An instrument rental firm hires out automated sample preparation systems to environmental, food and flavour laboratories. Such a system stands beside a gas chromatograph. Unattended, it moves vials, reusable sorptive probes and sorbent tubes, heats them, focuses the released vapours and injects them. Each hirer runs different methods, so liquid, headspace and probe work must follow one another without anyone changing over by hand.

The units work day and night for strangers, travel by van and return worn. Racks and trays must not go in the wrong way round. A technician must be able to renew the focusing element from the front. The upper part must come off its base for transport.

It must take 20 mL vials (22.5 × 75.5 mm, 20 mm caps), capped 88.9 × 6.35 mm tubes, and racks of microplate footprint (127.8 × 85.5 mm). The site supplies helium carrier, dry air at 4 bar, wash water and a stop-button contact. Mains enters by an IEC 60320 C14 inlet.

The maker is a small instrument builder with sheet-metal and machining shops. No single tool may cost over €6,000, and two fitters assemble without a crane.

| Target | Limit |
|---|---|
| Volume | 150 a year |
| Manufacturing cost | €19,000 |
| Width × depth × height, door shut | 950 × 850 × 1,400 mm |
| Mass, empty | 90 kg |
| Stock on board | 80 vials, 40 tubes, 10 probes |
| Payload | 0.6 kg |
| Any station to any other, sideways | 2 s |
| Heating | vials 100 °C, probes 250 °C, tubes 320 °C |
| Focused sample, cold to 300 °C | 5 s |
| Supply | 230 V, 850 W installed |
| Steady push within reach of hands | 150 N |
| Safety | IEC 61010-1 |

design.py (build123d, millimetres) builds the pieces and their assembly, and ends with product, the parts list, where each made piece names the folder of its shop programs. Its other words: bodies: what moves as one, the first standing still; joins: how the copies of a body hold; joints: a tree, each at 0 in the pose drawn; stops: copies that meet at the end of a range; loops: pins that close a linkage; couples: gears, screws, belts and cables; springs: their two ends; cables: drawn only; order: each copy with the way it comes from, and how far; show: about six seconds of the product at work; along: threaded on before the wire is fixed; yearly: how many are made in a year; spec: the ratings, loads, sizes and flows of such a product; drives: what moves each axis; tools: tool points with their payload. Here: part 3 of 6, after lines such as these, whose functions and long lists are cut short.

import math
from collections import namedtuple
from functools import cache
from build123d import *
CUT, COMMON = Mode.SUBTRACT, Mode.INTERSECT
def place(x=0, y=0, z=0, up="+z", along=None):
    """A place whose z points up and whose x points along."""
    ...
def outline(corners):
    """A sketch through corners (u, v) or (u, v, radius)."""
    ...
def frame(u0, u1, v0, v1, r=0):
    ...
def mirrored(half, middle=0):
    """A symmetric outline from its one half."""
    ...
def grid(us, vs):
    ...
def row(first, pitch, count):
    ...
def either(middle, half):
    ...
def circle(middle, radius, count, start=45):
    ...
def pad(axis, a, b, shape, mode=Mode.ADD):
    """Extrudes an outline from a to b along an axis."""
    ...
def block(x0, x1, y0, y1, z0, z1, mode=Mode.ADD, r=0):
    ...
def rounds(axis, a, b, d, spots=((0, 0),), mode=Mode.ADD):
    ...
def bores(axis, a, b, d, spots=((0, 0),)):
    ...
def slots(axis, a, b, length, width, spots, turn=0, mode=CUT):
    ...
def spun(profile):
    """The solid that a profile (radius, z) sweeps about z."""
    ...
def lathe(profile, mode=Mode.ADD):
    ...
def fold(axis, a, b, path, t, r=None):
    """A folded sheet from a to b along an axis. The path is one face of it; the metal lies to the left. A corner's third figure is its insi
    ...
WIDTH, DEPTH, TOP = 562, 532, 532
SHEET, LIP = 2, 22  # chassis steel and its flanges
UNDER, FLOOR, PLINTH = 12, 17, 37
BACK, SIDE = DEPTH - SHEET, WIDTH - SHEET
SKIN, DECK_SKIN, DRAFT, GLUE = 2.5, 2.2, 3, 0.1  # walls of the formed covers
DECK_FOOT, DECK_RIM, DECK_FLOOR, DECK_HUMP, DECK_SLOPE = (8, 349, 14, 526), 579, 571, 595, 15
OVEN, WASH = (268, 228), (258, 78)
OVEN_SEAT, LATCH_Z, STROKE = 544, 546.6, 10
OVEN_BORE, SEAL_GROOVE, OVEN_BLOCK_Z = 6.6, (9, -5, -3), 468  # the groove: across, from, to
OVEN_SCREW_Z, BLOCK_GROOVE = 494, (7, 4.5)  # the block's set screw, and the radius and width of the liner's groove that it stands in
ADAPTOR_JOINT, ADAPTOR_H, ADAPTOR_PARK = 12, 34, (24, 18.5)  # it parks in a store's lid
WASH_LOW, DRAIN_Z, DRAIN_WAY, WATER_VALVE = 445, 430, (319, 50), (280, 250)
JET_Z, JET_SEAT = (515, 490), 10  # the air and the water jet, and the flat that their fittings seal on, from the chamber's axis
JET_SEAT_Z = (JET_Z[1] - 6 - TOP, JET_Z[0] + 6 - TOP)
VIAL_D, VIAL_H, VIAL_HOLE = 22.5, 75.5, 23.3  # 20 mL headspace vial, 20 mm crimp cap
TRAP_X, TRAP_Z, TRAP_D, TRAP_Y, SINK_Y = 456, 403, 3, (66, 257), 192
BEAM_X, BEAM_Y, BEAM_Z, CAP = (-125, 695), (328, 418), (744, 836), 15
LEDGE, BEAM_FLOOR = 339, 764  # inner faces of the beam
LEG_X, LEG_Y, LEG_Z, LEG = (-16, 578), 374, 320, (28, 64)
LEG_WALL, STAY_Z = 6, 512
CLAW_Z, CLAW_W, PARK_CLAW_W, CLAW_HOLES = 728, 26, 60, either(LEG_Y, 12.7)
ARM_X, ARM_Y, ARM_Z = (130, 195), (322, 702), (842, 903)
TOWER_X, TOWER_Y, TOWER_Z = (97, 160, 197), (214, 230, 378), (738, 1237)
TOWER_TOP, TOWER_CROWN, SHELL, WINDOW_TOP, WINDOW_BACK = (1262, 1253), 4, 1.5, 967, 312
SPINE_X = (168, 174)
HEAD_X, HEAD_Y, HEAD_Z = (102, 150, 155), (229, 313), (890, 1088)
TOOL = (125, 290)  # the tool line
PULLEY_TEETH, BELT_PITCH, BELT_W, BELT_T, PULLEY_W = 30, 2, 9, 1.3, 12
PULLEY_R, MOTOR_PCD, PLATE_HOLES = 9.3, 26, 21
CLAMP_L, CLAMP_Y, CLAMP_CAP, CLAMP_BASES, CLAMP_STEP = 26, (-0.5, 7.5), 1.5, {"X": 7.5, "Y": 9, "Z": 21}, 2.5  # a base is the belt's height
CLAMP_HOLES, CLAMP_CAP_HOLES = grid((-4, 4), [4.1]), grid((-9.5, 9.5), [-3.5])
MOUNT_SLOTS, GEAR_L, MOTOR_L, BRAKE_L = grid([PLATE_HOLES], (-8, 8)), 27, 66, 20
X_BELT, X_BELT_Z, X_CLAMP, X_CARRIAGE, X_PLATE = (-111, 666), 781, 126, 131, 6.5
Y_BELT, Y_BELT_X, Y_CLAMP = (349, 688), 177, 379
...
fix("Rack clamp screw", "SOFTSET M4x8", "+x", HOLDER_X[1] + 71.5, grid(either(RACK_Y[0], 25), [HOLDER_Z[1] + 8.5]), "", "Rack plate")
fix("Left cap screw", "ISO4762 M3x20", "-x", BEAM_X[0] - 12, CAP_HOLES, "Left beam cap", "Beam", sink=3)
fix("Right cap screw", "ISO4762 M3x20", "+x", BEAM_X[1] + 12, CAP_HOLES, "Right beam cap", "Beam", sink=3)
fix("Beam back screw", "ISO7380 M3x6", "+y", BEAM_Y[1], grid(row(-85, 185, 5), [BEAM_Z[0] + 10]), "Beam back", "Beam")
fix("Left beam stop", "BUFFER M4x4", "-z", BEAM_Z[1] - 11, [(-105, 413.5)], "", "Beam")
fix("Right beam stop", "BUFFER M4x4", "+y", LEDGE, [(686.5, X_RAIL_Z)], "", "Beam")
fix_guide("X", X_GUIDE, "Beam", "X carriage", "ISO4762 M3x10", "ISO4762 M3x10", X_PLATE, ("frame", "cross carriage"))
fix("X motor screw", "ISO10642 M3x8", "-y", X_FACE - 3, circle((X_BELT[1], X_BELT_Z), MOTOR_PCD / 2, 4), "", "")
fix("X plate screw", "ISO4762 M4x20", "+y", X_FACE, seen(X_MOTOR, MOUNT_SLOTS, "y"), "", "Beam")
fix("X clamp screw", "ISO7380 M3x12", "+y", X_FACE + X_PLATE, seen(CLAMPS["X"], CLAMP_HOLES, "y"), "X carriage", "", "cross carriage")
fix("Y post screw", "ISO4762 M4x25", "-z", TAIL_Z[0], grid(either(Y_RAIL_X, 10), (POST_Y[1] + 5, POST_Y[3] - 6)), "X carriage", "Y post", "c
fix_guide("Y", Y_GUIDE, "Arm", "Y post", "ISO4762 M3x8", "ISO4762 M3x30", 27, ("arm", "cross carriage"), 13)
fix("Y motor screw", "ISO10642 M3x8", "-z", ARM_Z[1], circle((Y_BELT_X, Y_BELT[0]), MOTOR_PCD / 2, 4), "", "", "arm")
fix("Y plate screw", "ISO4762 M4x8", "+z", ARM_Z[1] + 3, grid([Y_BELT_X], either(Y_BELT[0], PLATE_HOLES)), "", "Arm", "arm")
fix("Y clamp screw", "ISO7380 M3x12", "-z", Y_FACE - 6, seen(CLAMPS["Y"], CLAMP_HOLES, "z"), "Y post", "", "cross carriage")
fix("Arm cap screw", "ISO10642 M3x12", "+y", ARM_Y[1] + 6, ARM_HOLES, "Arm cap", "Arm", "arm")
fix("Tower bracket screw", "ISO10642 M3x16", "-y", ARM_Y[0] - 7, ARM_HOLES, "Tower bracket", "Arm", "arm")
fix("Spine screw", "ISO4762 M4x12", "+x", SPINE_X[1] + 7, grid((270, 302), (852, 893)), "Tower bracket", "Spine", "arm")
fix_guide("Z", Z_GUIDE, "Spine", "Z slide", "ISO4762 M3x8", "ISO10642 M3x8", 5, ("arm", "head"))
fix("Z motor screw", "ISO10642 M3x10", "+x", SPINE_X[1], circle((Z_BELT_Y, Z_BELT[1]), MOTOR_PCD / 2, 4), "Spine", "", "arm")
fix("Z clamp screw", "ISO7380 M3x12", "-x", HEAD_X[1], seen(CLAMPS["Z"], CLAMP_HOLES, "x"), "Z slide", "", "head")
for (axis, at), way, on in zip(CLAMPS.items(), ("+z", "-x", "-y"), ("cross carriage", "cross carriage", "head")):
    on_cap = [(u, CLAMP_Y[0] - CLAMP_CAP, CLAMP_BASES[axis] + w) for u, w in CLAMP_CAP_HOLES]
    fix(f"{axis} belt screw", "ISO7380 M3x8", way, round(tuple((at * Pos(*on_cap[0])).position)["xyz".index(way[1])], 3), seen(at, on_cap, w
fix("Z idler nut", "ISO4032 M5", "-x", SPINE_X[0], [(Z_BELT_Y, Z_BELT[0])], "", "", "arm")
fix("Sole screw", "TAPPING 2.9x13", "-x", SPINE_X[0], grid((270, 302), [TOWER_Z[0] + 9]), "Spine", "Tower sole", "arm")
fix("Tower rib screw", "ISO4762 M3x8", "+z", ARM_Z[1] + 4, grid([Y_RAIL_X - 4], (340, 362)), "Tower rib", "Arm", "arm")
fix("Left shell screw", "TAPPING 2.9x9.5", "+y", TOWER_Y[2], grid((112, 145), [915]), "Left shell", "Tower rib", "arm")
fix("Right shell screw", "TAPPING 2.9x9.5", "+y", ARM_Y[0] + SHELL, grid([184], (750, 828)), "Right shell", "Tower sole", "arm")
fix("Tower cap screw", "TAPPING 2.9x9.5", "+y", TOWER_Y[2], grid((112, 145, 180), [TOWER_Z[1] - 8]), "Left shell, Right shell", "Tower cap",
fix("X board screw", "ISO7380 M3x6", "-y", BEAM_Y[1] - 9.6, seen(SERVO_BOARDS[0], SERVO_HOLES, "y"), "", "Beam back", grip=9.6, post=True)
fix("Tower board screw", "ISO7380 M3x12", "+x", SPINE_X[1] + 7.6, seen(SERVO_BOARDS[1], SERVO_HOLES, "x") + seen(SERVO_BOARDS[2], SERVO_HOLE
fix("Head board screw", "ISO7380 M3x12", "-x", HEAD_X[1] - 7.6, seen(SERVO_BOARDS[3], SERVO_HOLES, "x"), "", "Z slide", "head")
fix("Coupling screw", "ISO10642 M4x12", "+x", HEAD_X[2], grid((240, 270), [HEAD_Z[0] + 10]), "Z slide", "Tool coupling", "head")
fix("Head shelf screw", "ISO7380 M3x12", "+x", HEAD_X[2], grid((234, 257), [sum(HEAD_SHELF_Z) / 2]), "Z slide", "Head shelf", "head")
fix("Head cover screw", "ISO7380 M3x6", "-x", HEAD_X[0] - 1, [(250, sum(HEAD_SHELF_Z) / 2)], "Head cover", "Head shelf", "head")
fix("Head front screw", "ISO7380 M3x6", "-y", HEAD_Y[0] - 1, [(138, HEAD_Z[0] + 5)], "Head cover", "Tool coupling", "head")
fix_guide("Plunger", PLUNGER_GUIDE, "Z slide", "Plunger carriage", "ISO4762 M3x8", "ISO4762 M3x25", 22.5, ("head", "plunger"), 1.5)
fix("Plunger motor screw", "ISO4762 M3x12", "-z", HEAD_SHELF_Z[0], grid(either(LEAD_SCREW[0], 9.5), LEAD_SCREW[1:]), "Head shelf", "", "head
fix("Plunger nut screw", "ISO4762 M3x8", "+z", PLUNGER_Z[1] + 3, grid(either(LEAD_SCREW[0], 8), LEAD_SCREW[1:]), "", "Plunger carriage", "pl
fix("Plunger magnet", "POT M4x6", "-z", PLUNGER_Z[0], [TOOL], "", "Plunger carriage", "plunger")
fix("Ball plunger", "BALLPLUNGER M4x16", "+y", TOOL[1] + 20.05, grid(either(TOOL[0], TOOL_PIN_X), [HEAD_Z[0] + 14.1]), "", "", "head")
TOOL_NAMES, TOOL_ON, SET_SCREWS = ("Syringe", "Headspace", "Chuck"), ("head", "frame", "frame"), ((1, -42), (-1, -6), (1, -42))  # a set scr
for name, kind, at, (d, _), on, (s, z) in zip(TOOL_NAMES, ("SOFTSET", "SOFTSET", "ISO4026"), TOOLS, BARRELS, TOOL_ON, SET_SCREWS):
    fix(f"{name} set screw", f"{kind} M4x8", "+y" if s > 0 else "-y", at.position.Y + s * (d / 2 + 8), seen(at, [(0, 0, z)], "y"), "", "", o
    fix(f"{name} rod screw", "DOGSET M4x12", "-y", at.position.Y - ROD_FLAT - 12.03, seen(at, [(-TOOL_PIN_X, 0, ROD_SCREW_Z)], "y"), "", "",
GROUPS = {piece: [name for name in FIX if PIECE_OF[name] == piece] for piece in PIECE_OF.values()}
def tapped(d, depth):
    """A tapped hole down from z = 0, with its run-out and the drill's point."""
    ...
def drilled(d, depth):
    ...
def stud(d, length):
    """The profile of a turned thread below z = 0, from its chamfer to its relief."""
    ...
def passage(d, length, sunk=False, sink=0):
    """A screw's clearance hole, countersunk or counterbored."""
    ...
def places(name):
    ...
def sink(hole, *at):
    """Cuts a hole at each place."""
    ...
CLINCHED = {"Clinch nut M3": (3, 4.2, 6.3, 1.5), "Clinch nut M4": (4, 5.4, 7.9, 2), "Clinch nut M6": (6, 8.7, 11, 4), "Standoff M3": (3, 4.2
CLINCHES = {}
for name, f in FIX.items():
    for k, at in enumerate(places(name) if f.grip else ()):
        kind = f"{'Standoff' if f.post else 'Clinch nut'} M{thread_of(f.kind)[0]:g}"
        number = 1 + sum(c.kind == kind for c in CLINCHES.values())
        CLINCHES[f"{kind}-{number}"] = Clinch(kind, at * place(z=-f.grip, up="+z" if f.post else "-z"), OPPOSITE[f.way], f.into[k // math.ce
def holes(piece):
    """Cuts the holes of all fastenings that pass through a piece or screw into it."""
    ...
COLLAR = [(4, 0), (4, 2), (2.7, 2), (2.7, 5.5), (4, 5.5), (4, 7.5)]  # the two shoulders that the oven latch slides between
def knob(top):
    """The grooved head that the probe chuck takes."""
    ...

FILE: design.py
def make_oven_liner():
    """z = 0 is the seat for a probe's collar. An O-ring seals on the shank, and a thin neck keeps the heat from it. The block hangs by its set screw in a groove, hot or cold."""
    low = 458 - OVEN_SEAT
    with BuildPart() as part:
        lathe([(0, low), (7.5, low), (8, low + 0.5), (8, -20), (4.5, -20), (4.5, -13), (8, -13), (8, -4), (10, -4), (10, 0), (0, 0)])
        lathe(frame(BLOCK_GROOVE[0], 8, *either(OVEN_SCREW_Z - OVEN_SEAT, BLOCK_GROOVE[1] / 2)), mode=CUT)
        bores("z", low, 0, 4.2)
        sink(drilled(OVEN_BORE, 42), Pos())
        bores("z", *SEAL_GROOVE[1:], SEAL_GROOVE[0])
        bores("z", low, low + 6, 5)
        block(7, 8, -8, 8, -30.5, -20, CUT)  # the seat of the inlet's sealing washer
        bores("x", 0, 8, 5, [(0, 519 - OVEN_SEAT)])
    return part.part


def make_oven_block():
    with BuildPart() as part:
        lathe([(8.05, 0), (18.5, 0), (19, 0.5), (19, 45.5), (18.5, 46), (8.05, 46)])
        bores("z", 0, 46, 6.1, [(-13.5, 0)])
        bores("y", 0, 19, 4, [(0, OVEN_SCREW_Z - OVEN_BLOCK_Z)])
    return part.part


def make_latch():
    x, y = OVEN
    with BuildPart() as part:
        fold("x", *either(x, 20), [(y + 14, LATCH_Z + SHEET), (y - 40, LATCH_Z + SHEET), (y - 40, TOP + 1)], SHEET)
        bores("z", LATCH_Z, LATCH_Z + SHEET, 10, [OVEN])
        slots("z", LATCH_Z, LATCH_Z + SHEET, STROKE + 6.4, 6, [(x, y - STROKE / 2)], 90)
        holes("Latch")
    return part.part


def make_latch_cover():
    with BuildPart() as part:
        block(*either(OVEN[0], 30), *either(OVEN[1], 24), LATCH_Z + 2.2, LATCH_Z + 4.2, r=3)
        bores("z", LATCH_Z, DECK_FLOOR, 14, [OVEN])
        holes("Latch cover")
    return part.part


def make_inlet_adaptor():
    """Shuts the oven for syringe work; the probe tool sets it there and parks it again. Its shank fills the liner down to the gas port."""
    with BuildPart() as part:
        lathe([(1, -22), (2.6, -22), (3.2, -20), (3.2, 0), *COLLAR, (4, ADAPTOR_JOINT), *[(r, ADAPTOR_JOINT - z) for r, z in stud(6, 5)[::-1]], (1, ADAPTOR_JOINT + 5)])
        sink(drilled(2.2, 20), place(z=-22, up="-z"))
    return part.part


def make_adaptor_head():
    """Screws on to the adaptor and squeezes the septum."""
    low = ADAPTOR_JOINT
    with BuildPart() as part:
        lathe([(3, low), (4, low), (4, low + 10), (2.5, low + 11.5), *knob(ADAPTOR_H), (1.6, ADAPTOR_H), (0.8, ADAPTOR_H - 0.8), (0.8, low + 8.4), (2.5, low + 8.4), (2.5, low + 6.5), (3, low + 6.5)])
    return part.part


def make_wash_chamber():
    """z = 0 is the deck plate's top."""
    tip, low, high = DRAIN_Z - TOP, WASH_LOW - TOP, DECK_FLOOR - TOP
    with BuildPart() as part:
        spigot = [(4.3, tip), (5.1, tip + 4), (4.7, tip + 4), (4.7, low)]  # for the drain hose, 12 x 9
        lathe([(0, tip), *spigot, (10.5, low), (11, low + 0.5), (11, 0), (19, 0), (19, high - 0.5), (18.5, high), (0, high)])
        bores("z", high - 8, high, 24)
        sink(drilled(12, high - low - 14), Pos(0, 0, high))
        bores("z", tip, low + 14, 7)
        block(JET_SEAT, 11, -11, 11, *JET_SEAT_Z, CUT)
        bores("x", 0, 11, 5, [(0, z - TOP) for y, z in FIX["Jet fitting"].spots])  # air and liquid jets
        sink(tapped(3, 7), place(0, -15.5, 0, "-z"), place(0, 15.5, 0, "-z"))
    return part.part


# ---------------------------------------------------------------- legs and beam
def leg_bracket(side):
    """A shelf under a leg, on an upright that lies against the cabinet's wall."""
    wall, out = (SHEET, -1) if side == "Left" else (SIDE, 1)
    front, rear, upright = LEG_Y - 32, LEG_Y + 60, LEG_Y + 31
    with BuildPart() as part:
        block(*sorted((wall, wall + 32 * out)), front, rear, LEG_Z - 8, LEG_Z)
        pad("x", wall, wall + 4 * out, [(front, LEG_Z), (front, 372, 2), (upright, 372, 2), (upright, LEG_Z, 6.5), (rear, LEG_Z), (rear, LEG_Z - 8), (front, LEG_Z - 8)])
        if side == "Right":
            bores("x", wall, wall + 4, PLUG_BUSH_D + 0.5, [GANTRY_WAY])
        holes(f"{side} leg bracket")
    return part.part


def make_left_leg_bracket():
    return leg_bracket("Left")


def make_right_leg_bracket():
    return leg_bracket("Right")


def leg(spots):
    """About the middle of its foot; -x faces the cabinet, whose screws come at the spots."""
    w, d, height, ports = LEG[0] / 2, LEG[1] / 2, CLAW_Z - LEG_Z, grid([0], [y - LEG_Y for y in CLAW_HOLES])
    block(-w, w, -d, d, 0, height, r=3)
    for y0, y1 in ((4 - d, -17), (-8.5, 8.5), (17, d - 4)):
        block(LEG_WALL - w, w - 4, y0, y1, 0, height, CUT, 2)
    sink(tapped(5, 13), *[place(x, y, height) for x, y in ports], *[place(x, y, 0, "-z") for x, y in ports])
    bores("x", -w, LEG_WALL - w, 5, [(y - LEG_Y, z - LEG_Z) for y, z in spots])


def make_leg():
    """The gantry's cable runs up its middle cell."""
    w = LEG[0] / 2
    with BuildPart() as part:
        leg(FIX["Right leg screw"].spots)
        bores("x", -w, LEG_WALL - w + 2, PLUG_BUSH_D + 0.5, [(0, GANTRY_WAY[1] - LEG_Z)])
        bores("x", w - 4, w, 8, [(0, 640 - LEG_Z)])
    return part.part


def make_left_leg():
    w = LEG[0] / 2
    with BuildPart() as part:
        leg(FIX["Left leg screw"].spots + FIX["Leg stay screw"].spots)
        bores("x", w - 4, w, 8, [(0, STAY_Z - LEG_Z)])
    return part.part

DOVETAIL = (353, 397)  # the rib under the beam that all claws grip


def hook(y, way):
    """The tooth that bears on a flank of the dovetail."""
    z = BEAM_Z[0]
    return [(y, z), (y + 4.5 * way, z + 5.4), (y + 4.5 * way, z + 6), (y - 6 * way, z + 6)]


def claw(width):
    """About x = 0, at the beam's y and z."""
    z = BEAM_Z[0]
    with BuildPart() as part:
        pad("x", -width / 2, width / 2, [(351, CLAW_Z, 0.5), (351, z, 0.5), *hook(DOVETAIL[1], -1), (DOVETAIL[1] + 6, CLAW_Z, 0.5)])
        sink(passage(5, 16, True), *[place(0, y, z) for y in CLAW_HOLES])
        bores("z", CLAW_Z, z, PLUG_WAY, [(0, LEG_Y)])
        bores("y", 351, CLAW_HOLES[0], 4, [(0, CLAW_Z + 7)])
    return part.part


def jaw(width):
    z = BEAM_Z[0]
    with BuildPart() as part:
        pad("x", -width / 2, width / 2, [(333, CLAW_Z, 0.5), (350.5, CLAW_Z, 0.5), (350.5, z + 0.3), (DOVETAIL[0] + 0.25, z + 0.3), *hook(DOVETAIL[0], 1)[1:3], (344, z + 6, 0.5), (344, z - 0.3), (333, z - 0.3, 0.5)])
        sink(passage(4, 14, sink=4), place(0, 337, CLAW_Z + 7, "-y"))
    return part.part


def make_claw():
    return claw(CLAW_W)


def make_wide_claw():
    return claw(PARK_CLAW_W)


def make_claw_jaw():
    return jaw(CLAW_W)


def make_wide_claw_jaw():
    return jaw(PARK_CLAW_W)


def make_beam():
    """A channel, open to the rear, with a closed cell along its front and floor."""
    (y0, y1), (z0, z1), (d0, d1) = BEAM_Y, BEAM_Z, DOVETAIL
    under = [(338.5, z0), (338.5, z0 + 7), (d0 + 35 / 6, z0 + 7), (d0, z0), (d1, z0), (d1 - 35 / 6, z0 + 7), (408.5, z0 + 7), (408.5, z0)]
    inside = [(y1 - 2, z0 + 3), (y1 - 2, BEAM_FLOOR), (LEDGE, BEAM_FLOOR), (LEDGE, z1 - 3.5), (y1 - 10, z1 - 3.5), (y1 - 10, z1 - 11, 2), (y1, z1 - 11, 1)]
    cell = [(y0 + 3, z0 + 11, 1), (y0 + 3, z1 - 11, 1), (LEDGE - 5, z1 - 11, 1), (LEDGE - 5, BEAM_FLOOR - 3.5, 1), (y1 - 6, BEAM_FLOOR - 3.5, 1), (y1 - 6, z0 + 11, 1)]
    with BuildPart() as part:
        pad("x", *BEAM_X, [(y0, z1, 3), (y0, z0, 3), *under, (y1, z0, 1), (y1, z0 + 3), *inside, (y1, z1, 3)])
        pad("x", *BEAM_X, cell, CUT)
        pad("x", *BEAM_X, [(d0 + 10, z0 + 12), (d0 + 10, z0 + 3.5, 1), (d1 - 10, z0 + 3.5, 1), (d1 - 10, z0 + 12)], CUT)
        bores("z", z0, BEAM_FLOOR, PLUG_WAY, [(LEG_X[1], LEG_Y)])
        bores("y", LEDGE - 5, LEDGE, 10, [(X_BELT[1], X_BELT_Z)])
        bores("y", LEDGE - 5, LEDGE, 5, [(X_BELT[0], X_BELT_Z)])
        holes("Beam")
    return part.part


def beam_cap(name, face, out, seat):
    (y0, y1), (z0, z1) = BEAM_Y, BEAM_Z
    with BuildPart() as part:
        pad("x", face, face + CAP * out, frame(y0, y1, z0, z1, 3))
        fillet(part.faces().sort_by(Axis.X)[-(out > 0)].edges(), 1.5)
        room = [(y0 + 3, z0 + 13, 1), (y0 + 12, z0 + 13, 5), (y0 + 12, z0 + 3, 1), (y1 - 12, z0 + 3, 1), (y1 - 12, z0 + 13, 5), (y1 - 3, z0 + 13, 1)]
        pad("x", face, face + (CAP - 3) * out, room + [(y, z0 + z1 - z, r) for y, z, r in room[::-1]], CUT)
        pad("x", face, face + (CAP - 3) * out, frame(y0 + 3, y1 - 3, *either(X_BUFFER_AT[1], BUFFER_D / 2 + 3)))  # a rib carries the buffer
        bores("x", face, seat, BUFFER_D + 4 * GLUE, [X_BUFFER_AT])
        holes(name)
    return part.part


def make_left_beam_cap():
    with BuildPart() as part:
        add(beam_cap("Left beam cap", BEAM_X[0], -1, X_BUFFER_SEATS[0]))
        rounds("y", BEAM_Y[1], BEAM_Y[1] + 6, 8, [(BEAM_X[0] - CAP / 2, 772)])
    return part.part


LAMP = (BEAM_X[1] + 6, 763)


def make_right_beam_cap():
    with BuildPart() as part:
        add(beam_cap("Right beam cap", BEAM_X[1], 1, X_BUFFER_SEATS[1]))
        bores("y", BEAM_Y[0], BEAM_Y[0] + 4, 3.1, [LAMP])
    return part.part


def make_beam_back():
    with BuildPart() as part:
        pad("y", BEAM_Y[1] - SHEET, BEAM_Y[1], frame(BEAM_X[0] + 0.3, BEAM_X[1] - 0.3, BEAM_Z[0] + 3.3, TAIL_Z[0] - 5, 1))
        holes("Beam back")
    return part.part


def motor_seat():
    bores("z", 0, 3, 12.2)
    sink(passage(3, 3, True), *[place(x, y, 3) for x, y in circle((0, 0), MOTOR_PCD / 2, 4)])


def make_motor_plate():
    """About the motor's flange."""
    with BuildPart() as part:
        block(*either(0, PLATE_HOLES + 4.5), -16, 16, 0, 3, r=3)
        slots("z", 0, 3, 17.5, CLEAR[4], grid(either(0, PLATE_HOLES + 5), [0]))  # it slides 1.5 each way to tension the belt
        motor_seat()
    return part.part


def make_x_motor_mount():
    """About the motor's flange. Its foot stands on the beam's ledge, clear of the motor, and slides 1.5 each way to tension the belt."""
    heel, toe, height = PLATE_HOLES - 7.5, PLATE_HOLES + 7, X_FACE - LEDGE
    with BuildPart() as part:
        block(-16, toe, -16, 16, 0, height, r=3)
        block(-16, heel, -16, 16, 3, height, CUT)
        slots("z", 0, height, CLEAR[4] + 3, CLEAR[4], MOUNT_SLOTS)
        bores("x", heel, toe, 4.2, [(0, 3.5 + PULLEY_W / 2)])  # for the key of the pulley's set screw
        motor_seat()
    return part.part


def belt_clamp(axis):
    """x runs along the belt, and +y is its toothed side. Each end lies with six teeth in the grooves, between a floor and a lip, and the cap is screwed down on its back."""
    (face, back), base, half = CLAMP_Y, CLAMP_BASES[axis], CLAMP_L / 2
    with BuildPart() as part:
        block(-half, half, face, back, 0, base + BELT_W + 1.3)
        block(-half, half, face, face + 0.55, base - 0.1, base + BELT_W + 0.1, CUT)
        slots("y", face, face + BELT_T, 16, 1.2, grid(row(1 - half, BELT_PITCH, 13), [base + 7.2]), 90)
        sink(tapped(3, 9), *[place(x, y, 0, "-z") for x, y in CLAMP_HOLES])
        bores("y", face, back, 3, [(x, base + z) for x, z in CLAMP_CAP_HOLES])
        bores("y", back - 1, back, 6.3, [(0, base + BELT_W / 2)])  # seat of the home magnet
    return part.part


def make_belt_cap():
    """About the belt's lower edge, as its clamp lies."""
    with BuildPart() as part:
        pad("y", CLAMP_Y[0] - CLAMP_CAP, CLAMP_Y[0], frame(*either(0, CLAMP_L / 2), -7, BELT_W + 1.3, 1))
        bores("y", CLAMP_Y[0] - CLAMP_CAP, CLAMP_Y[0], CLEAR[3], CLAMP_CAP_HOLES)
    return part.part


def make_x_belt_clamp():
    return belt_clamp("X")


def make_y_belt_clamp():
    return belt_clamp("Y")


def make_z_belt_clamp():
    return belt_clamp("Z")


def make_x_carriage():
    """A plate on the two blocks, with a tail that leaves the beam by the slot at its rear."""
    (x0, x1), (t0, t1) = CARRIAGE_ENDS, either(X_CLAMP, CLAMP_L / 2)
    with BuildPart() as part:
        pad("y", X_FACE, X_FACE + X_PLATE, [(x0, 799, 2), (t0, 799, 4), (t0, 783, 2), (t1, 783, 2), (t1, 799, 4), (x1, 799, 2), (x1, 831, 2), (x0, 831, 2)])
        block(t0 - 5, t1 + 5, X_FACE, X_FACE + CLAMP_STEP, 783, 799, CUT)  # the seat of the belt's clamp
        shoulder = [(X_STOP_FACES[0], X_BUFFER_AT[0] + BUFFER_D / 2 + 3), (X_STOP_FACES[0], X_FACE + X_PLATE, 3.5), (x0, X_FACE + X_PLATE)]  # meets the left buffer squarely
        pad("z", *TAIL_Z, [(x0, X_FACE), (x1, X_FACE), (x1, POST_Y[3], 3), (POST_X[0] - 4, POST_Y[3], 10), *shoulder])
        bores("z", *TAIL_Z, PLUG_WAY, [(Y_RAIL_X, POST_WAY)])
        bores("z", *TAIL_Z, 4 - PIN_GRIP, POST_PINS)
        holes("X carriage")
    return part.part


# ---------------------------------------------------------------- arm
def make_y_post():
    """Stands on the carriage's tail, squared by two dowels, and reaches forward over the beam, inside the arm."""
    with BuildPart() as part:
        pad("x", *POST_X, [(POST_Y[0], Y_FACE), (POST_Y[0], BEAM_Z[1] + 2), (POST_Y[1], BEAM_Z[1] + 2, 6.5), (POST_Y[1], TAIL_Z[1]), (POST_Y[3], TAIL_Z[1]), (POST_Y[3], BEAM_Z[1] + 2, 2), (POST_Y[2], BEAM_Z[1] + 2, 6.5), (POST_Y[2], Y_FACE)])
        block(POST_X[1], Y_BELT_X - 1, *either(Y_CLAMP, CLAMP_L / 2), Y_FACE - 6, Y_FACE)
        sink(drilled(PLUG_WAY, 49), place(Y_RAIL_X, POST_WAY, TAIL_Z[1], "-z"))
        sink(drilled(4.02, 10), *[place(x, y, TAIL_Z[1], "-z") for x, y in POST_PINS])
        slots("x", Y_RAIL_X, POST_X[1], 20, PLUG_WAY, [(POST_WAY, ARM_WAY[1] - 2)], 90)
        holes("Y post")
        bores("z", TAIL_Z[1] + 10, BEAM_Z[1] + 2, HEAD[3], FIX["Y block screw"].spots)
    return part.part


def make_arm():
    (x0, x1), (z0, z1) = ARM_X, ARM_Z
    inside = [(x0 + 7, z0, 0.5), (x0 + 7, z0 + 8, 1), (x0 + 3, z0 + 8, 1), (x0 + 3, Y_LEDGE, 1), (161, Y_LEDGE, 0.5), (161, z1 - 4, 1), (x1 - 7, z1 - 4, 0.5), (x1 - 5.5, z1 - 7.5, 1), (x1 - 3, z1 - 7.5, 1), (x1 - 3, z0 + 8, 1), (x1 - 8, z0 + 8, 1), (x1 - 8, z0 + 3, 1), (Y_BELT_X, z0 + 3, 0.5), (Y_BELT_X, z0, 0.5)]
    with BuildPart() as part:
        pad("y", *ARM_Y, [(x0, z1, 3), (x0, z0, 3), *inside, (x1, z0, 3), (x1, z1, 3)])
        pad("y", *ARM_Y, frame(x0 + 8, 158, Y_LEDGE + 4, z1 - 3, 1), CUT)
        bores("z", z1 - 8, z1, 23, [(Y_BELT_X, Y_BELT[0])])
        holes("Arm")
    return part.part


def make_arm_cap():
    with BuildPart() as part:
        pad("y", ARM_Y[1], ARM_Y[1] + 6, frame(*ARM_X, *ARM_Z, 3))
        pad("y", Y_BELT[1] - 8, ARM_Y[1], frame(*either(Y_BELT_X, 10), 875, 885, 1))  # carries the idler
        bores("z", 875, 885, 5, [(Y_BELT_X, Y_BELT[1])])
        bores("y", ARM_Y[1], Y_BUFFER_SEATS[1], Y_BUFFER_ROOM, [Y_BUFFER_AT])
        holes("Arm cap")
    return part.part


# ---------------------------------------------------------------- tower
def make_tower_bracket():
    with BuildPart() as part:
        pad("y", ARM_Y[0] - 7, ARM_Y[0], frame(ARM_X[0] - 1, ARM_X[1] + 0.3, ARM_Z[0] - 1, ARM_Z[1] + 1, 2))
        pad("y", 264, ARM_Y[0] - 7, frame(SPINE_X[1], SPINE_X[1] + 7, ARM_Z[0] + 3, ARM_Z[1] - 3, 1))
        pad("y", ARM_Y[0] - 7, ARM_Y[0], frame(SPINE_X[1] + 7.5, ARM_X[1] + 10, *either(ARM_WAY[1], 9), 8.5), CUT)  # cables are laid in from the side
        bores("y", Y_BUFFER_SEATS[0], ARM_Y[0], Y_BUFFER_ROOM, [Y_BUFFER_AT])
        holes("Tower bracket")
    return part.part


def make_spine():
    low, high, rear = TOWER_Z[0] + 3, TOWER_Z[1] - 2, ARM_Y[0] - 7
    with BuildPart() as part:
        pad("x", *SPINE_X, [(240, low, 2), (rear, low, 2), (rear, high, 2), (233, high, 2), (233, 1195, 4), (251, 1175, 4), (251, 784, 4), (240, 778, 4)])
        bores("x", *SPINE_X, 12.2, [(Z_BELT_Y, Z_BELT[1])])
        slots("x", *SPINE_X, 8.5, CLEAR[5], [(Z_BELT_Y, Z_BELT[0])], 90)  # the idler slides here to tension the belt
        bores("x", *SPINE_X, PLUG_BUSH_D, [SPINE_WAY])
        holes("Spine")
    return part.part


def make_left_shell():
    (x0, x1, _), (y0, y1, y2), (z0, z1) = TOWER_X, TOWER_Y, TOWER_Z
    with BuildPart() as part:
        fold("z", z0, z1, [(x1, y2), (x0, y2), (x0, y0), (x1, y0), (x1, y1)], SHELL)
        block(x0, x1 - 10, y0, WINDOW_BACK, z0, WINDOW_TOP, CUT)
        block(x0, x1, ARM_Y[0] + SHELL, y2, z0, ARM_Z[1] + 2, CUT)
        holes("Left shell")
    return part.part


def make_right_shell():
    (_, x1, x2), (_, y1, y2), (z0, z1), waist = TOWER_X, TOWER_Y, TOWER_Z, ARM_Y[0] + SHELL
    with BuildPart() as part:
        fold("z", ARM_Z[1] + 2, z1, [(x1 + 0.2, y1), (x2, y1), (x2, y2), (x1 + 0.2, y2)], SHELL)
        fold("z", z0, ARM_Z[1] + 2, [(x1 + 0.2, y1), (x2, y1), (x2, waist - 3)], SHELL)
        fold("z", z0, ARM_Z[0] - 3, [(x2, waist - 10), (x2, waist), (SPINE_X[1], waist)], SHELL)
        holes("Right shell")
    return part.part


def make_tower_cap():
    (x0, x1, x2), (y0, y1, y2), seam, wall = TOWER_X, TOWER_Y, TOWER_Z[1], SHELL + 0.2
    radius = ((y2 - y0) ** 2 / 4 + TOWER_CROWN**2) / (2 * TOWER_CROWN)
    with BuildPart() as part:
        block(x0, x1, y0, y2, seam + 0.4, TOWER_TOP[0], r=3)
        rounds("x", x0, x1, 2 * radius, [((y0 + y2) / 2, TOWER_TOP[0] - radius)], COMMON)
        block(x1 - 4, x2, y1, y2, seam + 0.4, TOWER_TOP[1], r=3)
        pad("z", seam - 1.5, seam + 0.4, [(x0 + wall, y0 + wall, 2), (x1 - wall, y0 + wall, 2), (x1 - wall, y1 + wall), (x2 - wall, y1 + wall, 2), (x2 - wall, y2 - SHELL, 2), (x0 + wall, y2 - SHELL, 2)])  # spigot
        block(x0 + 5, x1 - 5, y0 + 5, y2 - 14, seam - 1.5, TOWER_TOP[0] - TOWER_CROWN - 2.5, CUT, 3)
        block(x1 - 1, x2 - 5, y1 + 5, y2 - 14, seam - 1.5, TOWER_TOP[1] - 2.5, CUT, 3)
        block(x0 + 6, x2 - 8, y2 - 13, y2 - SHELL, seam - 14, seam)
        block(SPINE_X[0] - 4, SPINE_X[1] + 4, 280, 300, seam - 12, TOWER_TOP[1] - 2)  # a fork that steadies it on the spine
        block(SPINE_X[0] - 0.15, SPINE_X[1] + 0.15, 280, 300, seam - 12, seam - 2, CUT)
        holes("Tower cap")
    return part.part


def make_tower_sole():
    x0, x1, z0 = SPINE_X[1], TOWER_X[2] - SHELL - 0.2, TOWER_Z[0]
    with BuildPart() as part:
        block(TOWER_X[1] + 0.5, x1, TOWER_Y[1] + SHELL + 0.2, ARM_Y[0], z0, z0 + 3, r=2)
        block(x0, x0 + 12, 262, ARM_Y[0], z0, z0 + 15)
        block(x0, x1, ARM_Y[0] - 10, ARM_Y[0], z0, ARM_Z[0] - 5, r=2)
        holes("Tower sole")
    return part.part


def make_tower_rib():
    x0, y1, z0 = TOWER_X[0] + SHELL + 0.2, TOWER_Y[2] - SHELL, ARM_Z[1]
    with BuildPart() as part:
        block(x0, TOWER_X[1] - 2, ARM_Y[0] + 2, y1, z0, z0 + 4, r=2)
        block(x0 + 4, TOWER_X[1] - 6, y1 - 10, y1, z0, z0 + 18)
        holes("Tower rib")
    return part.part


def make_window():
    (x0, x1, _), y0 = TOWER_X, TOWER_Y[0] + SHELL + GLUE
    with BuildPart() as part:
        fold("z", TOWER_Z[0], WINDOW_TOP - 0.5, [(x0, WINDOW_BACK - 0.5), (x0, y0), (x1 - 3.5, y0)], SHELL, 3)
    return part.part


# ---------------------------------------------------------------- head
def make_z_slide():
    with BuildPart() as part:
        pad("x", *HEAD_X[1:], frame(*HEAD_Y, *HEAD_Z, 2))
        holes("Z slide")
    return part.part

def make_tool_coupling():
    """Two sprung balls draw a tool up by its pins, and a bolt locks it there."""
    low, high, pins, (x, y, z) = HEAD_Z[0], HEAD_Z[0] + 22, grid(either(TOOL[0], TOOL_PIN_X), TOOL[1:]), LOCK_AT
    with BuildPart() as part:
        block(*HEAD_X[:2], *HEAD_Y, low, high, r=1.5)
        bores("z", low, high, 8.1, pins + [(TOOL[0], TOOL[1] + CONTACT_Y)])
        sink(spun([(0, 0), (5.5, 0), (0, -5.5)]), *[place(*spot, low, "-z") for spot in pins])
        bores("z", low, high, 16, [TOOL])
        bores("y", TOOL[1], HEAD_Y[1], 4, FIX["Ball plunger"].spots)
        bores("y", HEAD_Y[0], y, 13.1, [(x, z)])
        bores("y", y, HEAD_Y[1], 3.1, [(x, z)])
        bores("z", z, high, 5.5, [LOCK_LEAD])
        holes("Tool coupling")
    return part.part


def make_head_shelf():
    with BuildPart() as part:
        block(*HEAD_X[:2], HEAD_Y[0], 262, *HEAD_SHELF_Z, r=1.5)
        bores("z", *HEAD_SHELF_Z, 10.2, [LEAD_SCREW])
        holes("Head shelf")
    return part.part


def make_head_cover():
    x, y = HEAD_X[0] - 1, HEAD_Y[0] - 1
    with BuildPart() as part:
        fold("z", HEAD_Z[0] - 8, HEAD_Z[1], [(x, HEAD_Y[1]), (x, y), (HEAD_X[2], y)], 1)
        block(x, x + 1, TOOL[1] - 26, HEAD_Y[1], HEAD_Z[0] - 8, HEAD_Z[0], CUT)
        holes("Head cover")
    return part.part


def make_plunger_carriage():
    with BuildPart() as part:
        block(116, over_guide(PLUNGER_GUIDE, MGN9.block_h), 236, 297, *PLUNGER_Z)
        bores("z", *PLUNGER_Z, 10.2, [LEAD_SCREW])
        holes("Plunger carriage")
    return part.part


# ---------------------------------------------------------------- tools, about the top of the flange
def tool_body(length, barrel, set_screw):
    """It hangs by its flange. Set down 6 short of its place and slid home, it has the park arm's tongue in its groove, and a magnet keeps it there."""
    rod, hanger, (side, height) = (-TOOL_PIN_X, 0), (-TOOL_PIN_X, HANGER_Y), set_screw
    with BuildPart() as part:
        block(-21, 21, -21, 21, -TOOL_FLANGE, 0)
        block(-21, 21, -TOOL_WAIST, TOOL_WAIST, -length, -TOOL_FLANGE)
        block(16, 21, -21, 21, -31, -17, CUT)
        sink(drilled(6.1, 3), place(16, 0, PARK_MAGNET_Z, "+x"))
        bores("z", -length, 0, barrel + 0.1)
        bores("z", -2, 0, 20.2)  # takes a syringe's flange
        bores("z", -4, 0, 8.1, [(0, CONTACT_Y)])  # takes a heated tool's contact pad; left empty, it keeps the head's live contacts off the metal
        sink(drilled(6.4, 76), place(*rod, -length, "-z"))
        sink(drilled(ROD_BUSH_D, length + ROD_BUSH_Z + ROD_BUSH_L[1] + 0.5), place(*rod, -length, "-z"))
        sink(drilled(5, 20), Pos(*rod))
        sink(tapped(6, 8.8), Pos(*rod), Pos(TOOL_PIN_X, 0))
        bores("z", HANGER_SEAT, 0, 5.1, [hanger])  # the upper guide hangs on a pin here
        bores("z", -length, 0, 2.6, [hanger])
        bores("y", 0, 21 * side, 4, [(0, height)])
        bores("y", -TOOL_WAIST, 0, 4, [(rod[0], ROD_SCREW_Z)])
    return part.part


def make_headspace_body():  # the syringe is flushed by strokes, and has no purge gas
    with BuildPart() as part:
        add(tool_body(TOOL_L[1], BARRELS[1][0], SET_SCREWS[1]))
        sink(drilled(18.2, TOOL_L[1] - 12), place(z=-TOOL_L[1], up="-z"))  # the heater and its lead
        sink(drilled(3.4, 15), Pos(0, CONTACT_Y - 1.5))
        bores("y", 0, TOOL_WAIST, 7, [(0, -15)])
    return part.part


def make_tool_body():
    with BuildPart() as part:
        add(tool_body(TOOL_L[0], BARRELS[0][0], SET_SCREWS[0]))
        pad("x", 2, 21, frame(-12, 12, -70, -48, 3.5), CUT)
    return part.part


def make_tool_pin():
    """A sprung ball in the head bears on the upper flank of its groove, and draws the tool up. It is screwed home by its slot, with thread lock."""
    with BuildPart() as part:
        lathe([(0, -8), *stud(6, 8), (4, 0), (4, 11), (2.8, 12.2), (2.8, 13.7), (4, 14.9), (4, 20), (3, 21), (0, 21)])
        block(*either(0, TOOL_PIN_SLOT[0] / 2), -4, 4, 21 - TOOL_PIN_SLOT[1], 21, CUT)
    return part.part


def make_guide_rod():
    """A screw's dog point on its flat keeps it from turning, and ends its fall."""
    with BuildPart() as part:
        lathe(frame(ROD_TUBE[0] / 2 - ROD_TUBE[1], ROD_D / 2, *ROD_Z))
        block(-ROD_D, ROD_D, -ROD_D, -ROD_FLAT, ROD_Z[0], ROD_SCREW_Z + 1.25, CUT)
    return part.part


def make_guide_spring():  # inside the guide rod
    with BuildPart() as part:
        lathe(frame(1.35, 1.85, 0, SPRING_TOP - ROD_Z[0]))
    return part.part


def make_guide_pin():
    """One keeps a guide spring straight, and one carries an upper needle guide; z = 0 is under its head."""
    low = GUIDE_Z - GUIDE_T - HANGER_SEAT
    with BuildPart() as part:
        lathe([(0, low), (0.95, low), (1.25, low + 0.3), (1.25, 0), (1.9, 0), (1.9, 1), (0, 1)])
    return part.part


def guide_arm(thick, profile):
    """An arm from the guide rod to the tool line; z = 0 is its top."""
    slots("z", -thick, 0, TOOL_PIN_X + 8, 8, [(-TOOL_PIN_X / 2, 0)], mode=Mode.ADD)
    rounds("z", -thick, 0, 10, [(-TOOL_PIN_X, 0)])
    lathe([(0, 0), *profile, (0, profile[-1][1])])


def make_needle_guide():
    """Steadies the needle half way. It slides on the guide rod, and the foot carries it up."""
    with BuildPart() as part:
        guide_arm(GUIDE_T, [(5.5, 0), (5.5, -GUIDE_T), (4, -GUIDE_T), (2, -9)])
        slots("z", -GUIDE_T, 0, HANGER_Y + 6, 6, [(-TOOL_PIN_X, HANGER_Y / 2)], 90, Mode.ADD)
        bores("z", -9, 0, 1.5)
        bores("z", -GUIDE_T, 0, ROD_D + 0.35, [(-TOOL_PIN_X, 0)])
        bores("z", -GUIDE_T, 0, 2.65, [(-TOOL_PIN_X, HANGER_Y)])
    return part.part


def make_guide_foot():
    with BuildPart() as part:
        guide_arm(7, [(6.5, 0), (6.5, -7)])
        bores("z", -7, 0, 9)
        with BuildSketch(mode=Mode.PRIVATE) as socket:
            with Locations((-TOOL_PIN_X, 0)):
                Circle(ROD_D / 2 + GLUE)
            add(outline(frame(-TOOL_PIN_X - ROD_D, 0, -ROD_D, -ROD_FLAT - GLUE)), mode=CUT)
        pad("z", ROD_Z[0] - FOOT_Z, 0, socket.sketch, CUT)
    return part.part


def make_probe_chuck():
    """Takes a probe's head; four balls drop into its groove."""
    low, high = CHUCK_Z
    with BuildPart() as part:
        lathe([(0, high), (4.1, high), (4.5, high - 0.4), (4.5, -TOOL_L[2]), (7, -TOOL_L[2]), (7, low), (0, low)])
        bores("z", low, high, 6.2)
        sink(drilled(6.5, 70), Pos(0, 0, high))
        sink(drilled(8.1, 13), place(z=low, up="-z"))
        for axis in "xy":
            bores(axis, -7, 7, 4, [(0, low + 8)])
    return part.part


def make_ejector():
    """A probe lifts it on its way into the chuck; the head's plunger pushes both out again."""
    low, high = CHUCK_Z
    with BuildPart() as part:
        lathe([(0, low), (2.7, low), (3, low + 0.3), (3, high), (4, high), (4, high + 3), (0, high + 3)])
    return part.part


# ---------------------------------------------------------------- what hangs under the beam
def make_park_arm():
    x0, x1, y0, y1, neck = PARK_X - 36, PARK_X + 35, 30, 398, 324
    with BuildPart() as part:
        block(x0, x1, y0, y1, PARK_Z - 20, PARK_Z)
        pad("z", PARK_Z, CLAW_Z, [(x0, y1), (x0, neck), (x1 - 4, neck, 10.5), (x1 - 4, y0), (x1, y0), (x1, y1)])
        pad("x", x1 - 15, x1, [(y0, CLAW_Z + 4), (y0, PARK_Z + 14), (neck, 721, 6.5), (neck, CLAW_Z + 4)], CUT)  # the rib tapers
        for y in PARK_Y:
            near, far = either(y, TOOL_WAIST + 0.5)
            pad("z", PARK_Z - 20, PARK_Z, [(x0, near), (PARK_X + 25, near, 3.5), (PARK_X + 25, far, 3.5), (x0, far)], CUT)
            pad("z", PARK_Z - 20, PARK_Z - 7.5, [(PARK_X + 16.5, y - 11, 1), (PARK_X + 25, y - 11, 3.5), (PARK_X + 25, y - 15), (PARK_X + 26, y - 15), (PARK_X + 26, y + 15), (PARK_X + 25, y + 15), (PARK_X + 25, y + 11, 3.5), (PARK_X + 16.5, y + 11, 1)])  # the tongue
            sink(drilled(6.1, 3), place(PARK_X + 16.5, y, PARK_Z + TOOL_FLANGE + PARK_MAGNET_Z, "-x"))
        bores("z", PARK_Z - 8, PARK_Z, 18, [(PARK_X, 53)])
        holes("Park arm")
    return part.part


def make_hanger():
    """About x = 0."""
    seat = HOLDER_Z[1]
    with BuildPart() as part:
        pad("x", -HANGER_T / 2, HANGER_T / 2, [(346, CLAW_Z), (346, 652, 10), (316, seat + 16, 4), (316, seat), (348, seat, 3.2), (348, HOLDER_Z[0] + 2, 1), (410, 612, 2), (410, CLAW_Z, 2)])
        sink(tapped(5, 10), *[place(0, y, CLAW_Z) for y in CLAW_HOLES])
        sink(tapped(4, 10), *[place(0, y, seat, "-z") for x, y in FIX["Holder screw"].spots[:2]])
    return part.part


def make_tray_holder():
    """About x = 0."""
    w, (y0, y1), (z0, z1) = HOLDER_W / 2, HOLDER_Y, HOLDER_Z
    with BuildPart() as part:
        pad("z", z0, z1, mirrored([(w, y0, 3), (w, y1 - 3, 2), (24, y1 - 3, 2), (24, y1 - 10, 5)]))
        for y in RACK_Y:
            block(15 - w, w - 15, *either(y + 4, 34), z0, z1 - 4, CUT, 8)
        block(-w + 32, w - 32, y0 - 10, y0 + 8, z0, z0 + 5, CUT, 6.5)
        for y in (RACK_Y[0] + 26, RACK_Y[1] + 26):
            for s in (-1, 1):
                block(*sorted((s * (w + 10), s * (w - 11))), y - 40, y + 22, z0, z0 + 5, CUT, 6.5)
        bores("z", z1 - 0.8, z1, 18, grid(row(-50, 25, 5), [RACK_Y[0] + 42]))
        for d, (x, dy) in RACK_PINS.items():
            sink(drilled(d - PIN_GRIP, 5), *[place(x, y + dy, z1) for y in RACK_Y])
        sink(drilled(5, 5), place(0, y0, z1 - 5, "-y"), *[place(s * w, y, z1 - 5, way) for s, way in ((-1, "-x"), (1, "+x")) for y in (80, 165, 250)])
        sink(passage(4, 11, sink=5), *[place(x - HOLDER_X[0], y, z0 + 5, "-z") for x, y in FIX["Holder screw"].spots[:4]])
    return part.part


def make_large_rack():
    """About x = 0 and its underside."""
    with BuildPart() as part:
        block(-68, 68, 26, 306, 0, 30, r=2)
        bores("z", 6, 30, VIAL_HOLE, LARGE_RACK_HOLES)
        pad("x", -68, 68, frame(26, 27.5, 17, 23), CUT)  # label groove
        slots("y", 26, 27.5, 20, 5, [(58, 14)], 90)
        for d, (x, dy) in RACK_PINS.items():
            bores("z", 0, 3.5, d + 0.4, [(x, y + dy) for y in RACK_Y])
    return part.part


def make_small_rack():
    """Microplate footprint, ANSI SLAS 1: 127.8 by 85.5."""
    with BuildPart() as part:
        block(-63.9, 63.9, -42.75, 42.75, 0, 14, r=3)
        bores("z", 4.5, 14, VIAL_HOLE, SMALL_RACK_HOLES)
        for d, spot in RACK_PINS.items():
            bores("z", 0, 3.5, d + 0.4, [spot])
    return part.part


def make_rack_plate():
    """Takes a hirer's own rack of microplate footprint, which two set screws clamp against its rim. A dot marks the corner of the first vial."""
    x, y, z = HOLDER_X[1], RACK_Y[0], HOLDER_Z[1]
    with BuildPart() as part:
        block(*either(x, 71.5), *either(y, 46.5), z, z + 13, r=3)
        block(*either(x, 64.2), *either(y, 43.05), z + 5, z + 13, CUT, 2)
        for d, (dx, dy) in RACK_PINS.items():
            bores("z", z, z + 3.5, d + 0.4, [(x + dx, y + dy)])
        sink(drilled(3, 0.5), place(x - 67.8, y + 39, z + 13))
        holes("Rack plate")
    return part.part


def make_wash_module():
    with BuildPart() as part:
        pad("x", *either(WASH_X, 15), [(346, CLAW_Z), (346, 672, 6.5), (160, 672, 2), (160, 640, 2), (322, 640, 2), (322, 660, 6.5), (412, 660, 2), (412, CLAW_Z, 2)])
        pad("x", *either(WASH_X, 15), frame(WASH_VIAL_Y[0] - 6, WASH_VIAL_Y[-1] + 6, 650, 664, 4.5), CUT)
        bores("z", WASH_FLOOR, 672, VIAL_HOLE, grid([WASH_X], WASH_VIAL_Y))
        holes("Wash module")
    return part.part


# ---------------------------------------------------------------- circuit boards
def board(size, spots):
    with BuildPart() as part:
        block(-size[0] / 2, size[0] / 2, -size[1] / 2, size[1] / 2, 0, 1.6)
        bores("z", 0, 1.6, 3.2, spots)
    return part.part


def make_servo_board():
    with BuildPart() as part:
        add(board(SERVO_BOARD, SERVO_HOLES))
        bores("z", 0, 1.6, 3, [(u + 4.6, v) for u, v in (SERVO_PLUGS["in"], SERVO_PLUGS["out"])])  # the bus plugs' pegs
    return part.part


def make_main_board():
    return board(MAIN_BOARD, MAIN_HOLES)


def make_light_board():
    return board(LIGHT_BOARD, LIGHT_HOLES)


# ---------------------------------------------------------------- bought parts
def hexagon(flats, z0, z1, mode=Mode.ADD):
    with BuildSketch() as sketch:
        RegularPolygon(flats / 2, 6, major_radius=False)
    pad("z", z0, z1, sketch.sketch, mode)


@cache
def make_fastener(kind):
    """Screws, nuts and whatever else screws in, about the face that bears on the work."""
    family = kind.split()[0]
    d, length = (*thread_of(kind), 0)[:2]
    r = d / 2
    shank = [(0, -length), (0.78 * r, -length), (r, 0.12 * d - length)]
    with BuildPart() as part:
        if family == "ISO4762":
            lathe(shank + [(r, 0), ({3: 2.75, 4: 3.5, 5: 4.25}[d], 0), ({3: 2.75, 4: 3.5, 5: 4.25}[d], d, 0.1 * d), (0, d)])
            hexagon({3: 2.5, 4: 3, 5: 4}[d], 0.45 * d, d, CUT)
        elif family == "ISO7380":
            lathe(shank + [(r, 0), (0.95 * d, 0), (0.95 * d, 0.08 * d), (0.75 * d, 0.33 * d), (0.39 * d, 0.55 * d), (0, 0.55 * d)])
            hexagon({3: 2, 4: 2.5}[d], 0.2 * d, d, CUT)
        elif family == "ISO10642":
            lathe(shank + [(r, -0.62 * d), (1.12 * d, 0), (0, 0)])
            hexagon({3: 2, 4: 2.5, 5: 3}[d], -0.44 * d, 0, CUT)
        elif family in ("ISO4026", "SOFTSET", "BALLPLUNGER"):
            lathe(shank + [(r, 0), (0, 0)])
            hexagon(2, -2, 0, CUT)
            if family == "BALLPLUNGER":
                with Locations((0, 0, 0.92 - length)):  # the pin's flank keeps the ball 0.3 pressed in
                    Sphere(1.25)
        elif family == "DOGSET":
            lathe([(0, -length), (1.25, -length), (1.25, 2 - length), (r, 2.7 - length), (r, 0), (0, 0)])
            hexagon(2, -2, 0, CUT)
        elif family == "GLAND":
            lathe(shank + [(r, 0), (3.5, 0), (3.5, 15), (0, 15)])
            hexagon(8, 0, 4)
            bores("z", 4, 15, TRAP_D + 0.05)
            bores("z", -length, 4, 2)
        elif family == "ISO4032":
            flats, height = {3: (5.5, 2.4), 5: (8, 4.7)}[d]
            hexagon(flats, 0, height)
            bores("z", 0, height, d)
        elif family == "TAPPING":
            lathe([(0, -length), (0.3, -length), (r, 0.8 * d - length), (r, 0), (0.95 * d, 0), (0.95 * d, 0.48 * d), (0.62 * d, 0.83 * d), (0, 0.83 * d)])
            for u, v in ((0.5, 0.12), (0.12, 0.5)):
                block(-u * d, u * d, -v * d, v * d, 0.4 * d, d, CUT)
        elif family == "DIN6923":
            hexagon(7, 0, 4.5)
            lathe([(0, 0), (4.8, 0), (4.8, 0.8), (3.5, 1.4), (0, 1.4)])
            bores("z", 0, 4.5, d)
        elif family == "STUD":
            lathe(shank + [(r, -0.8), (r + 0.75, -0.8), (r + 0.75, 0), (0, 0)])
        elif family in ("FITTING", "HOTFITTING"):
            lathe(shank + [(r, 0), (3.5, 0), (3.5, 10), (0, 10)])
            hexagon(8, 0, 4)
            bores("z", -length, 10, 1.7)
        else:
            radius, height = {"BUFFER": (3, 12), "FOOT": (17, UNDER + SHEET), "POT": (7.5, 20), "HOLDER": (7.5, 20)}[family]
            lathe(shank + [(r, 0), (radius, 0), (radius, height, 0.5), (0, height)])
    return part.part


def screws(piece):
    return [at * make_fastener(FIX[name].kind) for name in GROUPS[piece] for at in places(name)]


@cache
def make_ring(outside, inside, height):
    """Spacers, sleeves, discs and bearing rings, standing on z = 0."""
    with BuildPart() as part:
        rounds("z", 0, height, outside)
        if inside:
            bores("z", 0, height, inside)
    return part.part


def clinches(kind):
    d, hole, outside, height = CLINCHED[kind]
    with BuildPart() as part:
        rounds("z", 0, height, outside)
        if outside > hole:
            rounds("z", -0.9, 0, hole)
        bores("z", -0.9, height, d)
    return [c.at * part.part for c in CLINCHES.values() if c.kind == kind]


def make_insert():
    with BuildPart() as part:
        lathe(frame(1.5, 2, -4, 0))
    return part.part


def make_o_ring(bore, cord):
    with BuildPart() as part:
        Torus((bore + cord) / 2, cord / 2)
    return part.part

def rail_section(size, play=0):
    w, h = size.w / 2 + play, size.h
    return mirrored([(w, 0), (w, h - 4 + play), (w - 1, h - 3 + play), (w - 1, h - 2.5 - play), (w, h - 1.5 - play), (w, h + play)])


def make_rail(g):
    first, last = rail_ends(g)
    start = g.screws[0] - g.size.pitch * ((g.screws[0] - first - 5) // g.size.pitch)
    spots = grid(row(start, g.size.pitch, int((last - 5 - start) // g.size.pitch) + 1), [0])
    with BuildPart() as part:
        pad("x", first, last, rail_section(g.size))
        bores("z", 0, g.size.h, 3.5, spots)
        bores("z", g.size.h - g.size.sink, g.size.h, 6, spots)
    return part.part


def block_holes(size):
    return grid(either(0, size.along / 2), either(0, size.across / 2))


@cache
def make_guide_block(size):
    with BuildPart() as part:
        block(*either(0, size.block_l / 2), *either(0, size.block_w / 2), size.h - 5, size.block_h, r=1)
        pad("x", *either(0, size.block_l / 2), rail_section(size, 0.02), CUT)
        bores("z", size.block_h - size.deep, size.block_h, 3, block_holes(size))
    return part.part


def guide_blocks(g):
    return [guide_place(g, s) * make_guide_block(g.size) for s in g.blocks]


def make_motor(d, length, pcd, count=4, pilot=12, start=45):
    """A motor's case, behind its flange at z = 0."""
    with BuildPart() as part:
        lathe([(0, -length), (d / 2 - 2, -length), (d / 2 - 2, 8 - length), (d / 2, 8 - length), (d / 2, 0), (pilot / 2, 0), (pilot / 2, 2), (0, 2)])
        bores("z", -10, 2, 6.04)
        bores("z", -6, 0, 3, circle((0, 0), pcd / 2, count, start))
    return part.part


def make_angle_motor(way, length):
    """Behind its flange at z = 0: the planetary gear, the bevel gear, and the motor that lies across."""
    with BuildPart() as part:
        add(make_motor(32, GEAR_L + 8, MOTOR_PCD))
        block(-16, 16, -16, 16, -GEAR_L - 32, -GEAR_L, r=2)
        rounds(way[1], 0, (16 + length) * int(way[0] + "1"), 30, [(0, -GEAR_L - 16)])
    return part.part


@cache
def make_motor_shaft():
    with BuildPart() as part:
        rounds("z", -10, 20, 6)
        block(2.5, 3, -3, 3, 4, 20, CUT)
    return part.part


def make_lead_screw(length):
    with BuildPart() as part:
        rounds("z", -10, length, 6)
    return part.part


@cache
def make_lead_nut():
    """Its flange lies on z = 0."""
    with BuildPart() as part:
        slots("z", 0, 3, 22, 11, [(0, 0)], mode=Mode.ADD)
        rounds("z", -12, 0, 10)
        bores("z", -12, 3, 6.05)
        bores("z", 0, 3, 3.4, [(-8, 0), (8, 0)])
    return part.part


def make_stepper():
    with BuildPart() as part:
        block(-21, 21, -21, 21, -48, 0, r=4)  # NEMA 17
        rounds("z", 0, 2, 22)
        bores("z", -10, 2, 6.04)
        bores("z", -5, 0, 3, grid((-15.5, 15.5), (-15.5, 15.5)))
    return part.part


@cache
def make_pulley():
    with BuildPart() as part:
        rounds("z", 1, PULLEY_W - 1, 2 * PULLEY_R)
        bores("z", 1, PULLEY_W - 1, 1.2, circle((0, 0), PULLEY_R - 0.15, PULLEY_TEETH, 6))
        for z in (0, PULLEY_W - 1):
            rounds("z", z, z + 1, 22)
        bores("z", 0, PULLEY_W, 6)
        bores("x", 0, 11, 3, [(0, PULLEY_W / 2)])
    return part.part


@cache
def make_idler_stud(thread):
    with BuildPart() as part:
        lathe([(0, -thread), (2.5, -thread), (2.5, 0), (4.5, 0), (4.5, 0.5), (3, 0.5), (3, 11.5), (4.5, 11.5), (4.5, 12.5), (0, 12.5)])
        hexagon(3, 9.5, 12.5, CUT)
    return part.part


@cache
def make_idler_wheel():
    r = PULLEY_R
    with BuildPart() as part:
        lathe([(3.02, 0.5), (11, 0.5), (11, 1.5), (r, 1.5), (r, 11.5), (11, 11.5), (11, 12.5), (5, 12.5), (5, 11.45), (3.02, 11.45)])
    return part.part


def make_belt(ends):
    span = ends[1] - ends[0]
    with BuildPart() as part:
        for r, mode in ((PULLEY_R + BELT_T, Mode.ADD), (PULLEY_R, CUT)):
            slots("z", 0, BELT_W, span + 2 * r, 2 * r, [(span / 2, 0)], mode=mode)
    return part.part


@cache
def make_cylinder():
    """Twin-rod air cylinder; it pushes along z from its face at z = 0."""
    with BuildPart() as part:
        block(-21, 21, -8.5, 8.5, -45, 0, r=1)
        bores("z", -24, 0, 6.04, grid((-8, 8), [0]))
        bores("z", -30 - STROKE, -24, 10.04, grid((-8, 8), [0]))
        bores("y", -8.5, 8.5, 3.4, CYLINDER_HOLES)
    return part.part


@cache
def make_cylinder_rods():
    with BuildPart() as part:
        block(-20, 20, -7.5, 7.5, 0, 8, r=1)
        rounds("z", -34, 0, 6, grid((-8, 8), [0]))
        rounds("z", -30 - STROKE, -24 - STROKE, 10, grid((-8, 8), [0]))
        bores("z", 1, 8, 3, PLATE_SPOTS)
    return part.part


def make_case(size, depth, spots=(), d=4):
    """A boxed unit, standing on its fixing face at z = 0."""
    with BuildPart() as part:
        block(*either(0, size[0] / 2), *either(0, size[1] / 2), 0, depth, r=min(2, size[1] / 5))
        if spots:
            bores("z", 0, 7, d, spots)
    return part.part
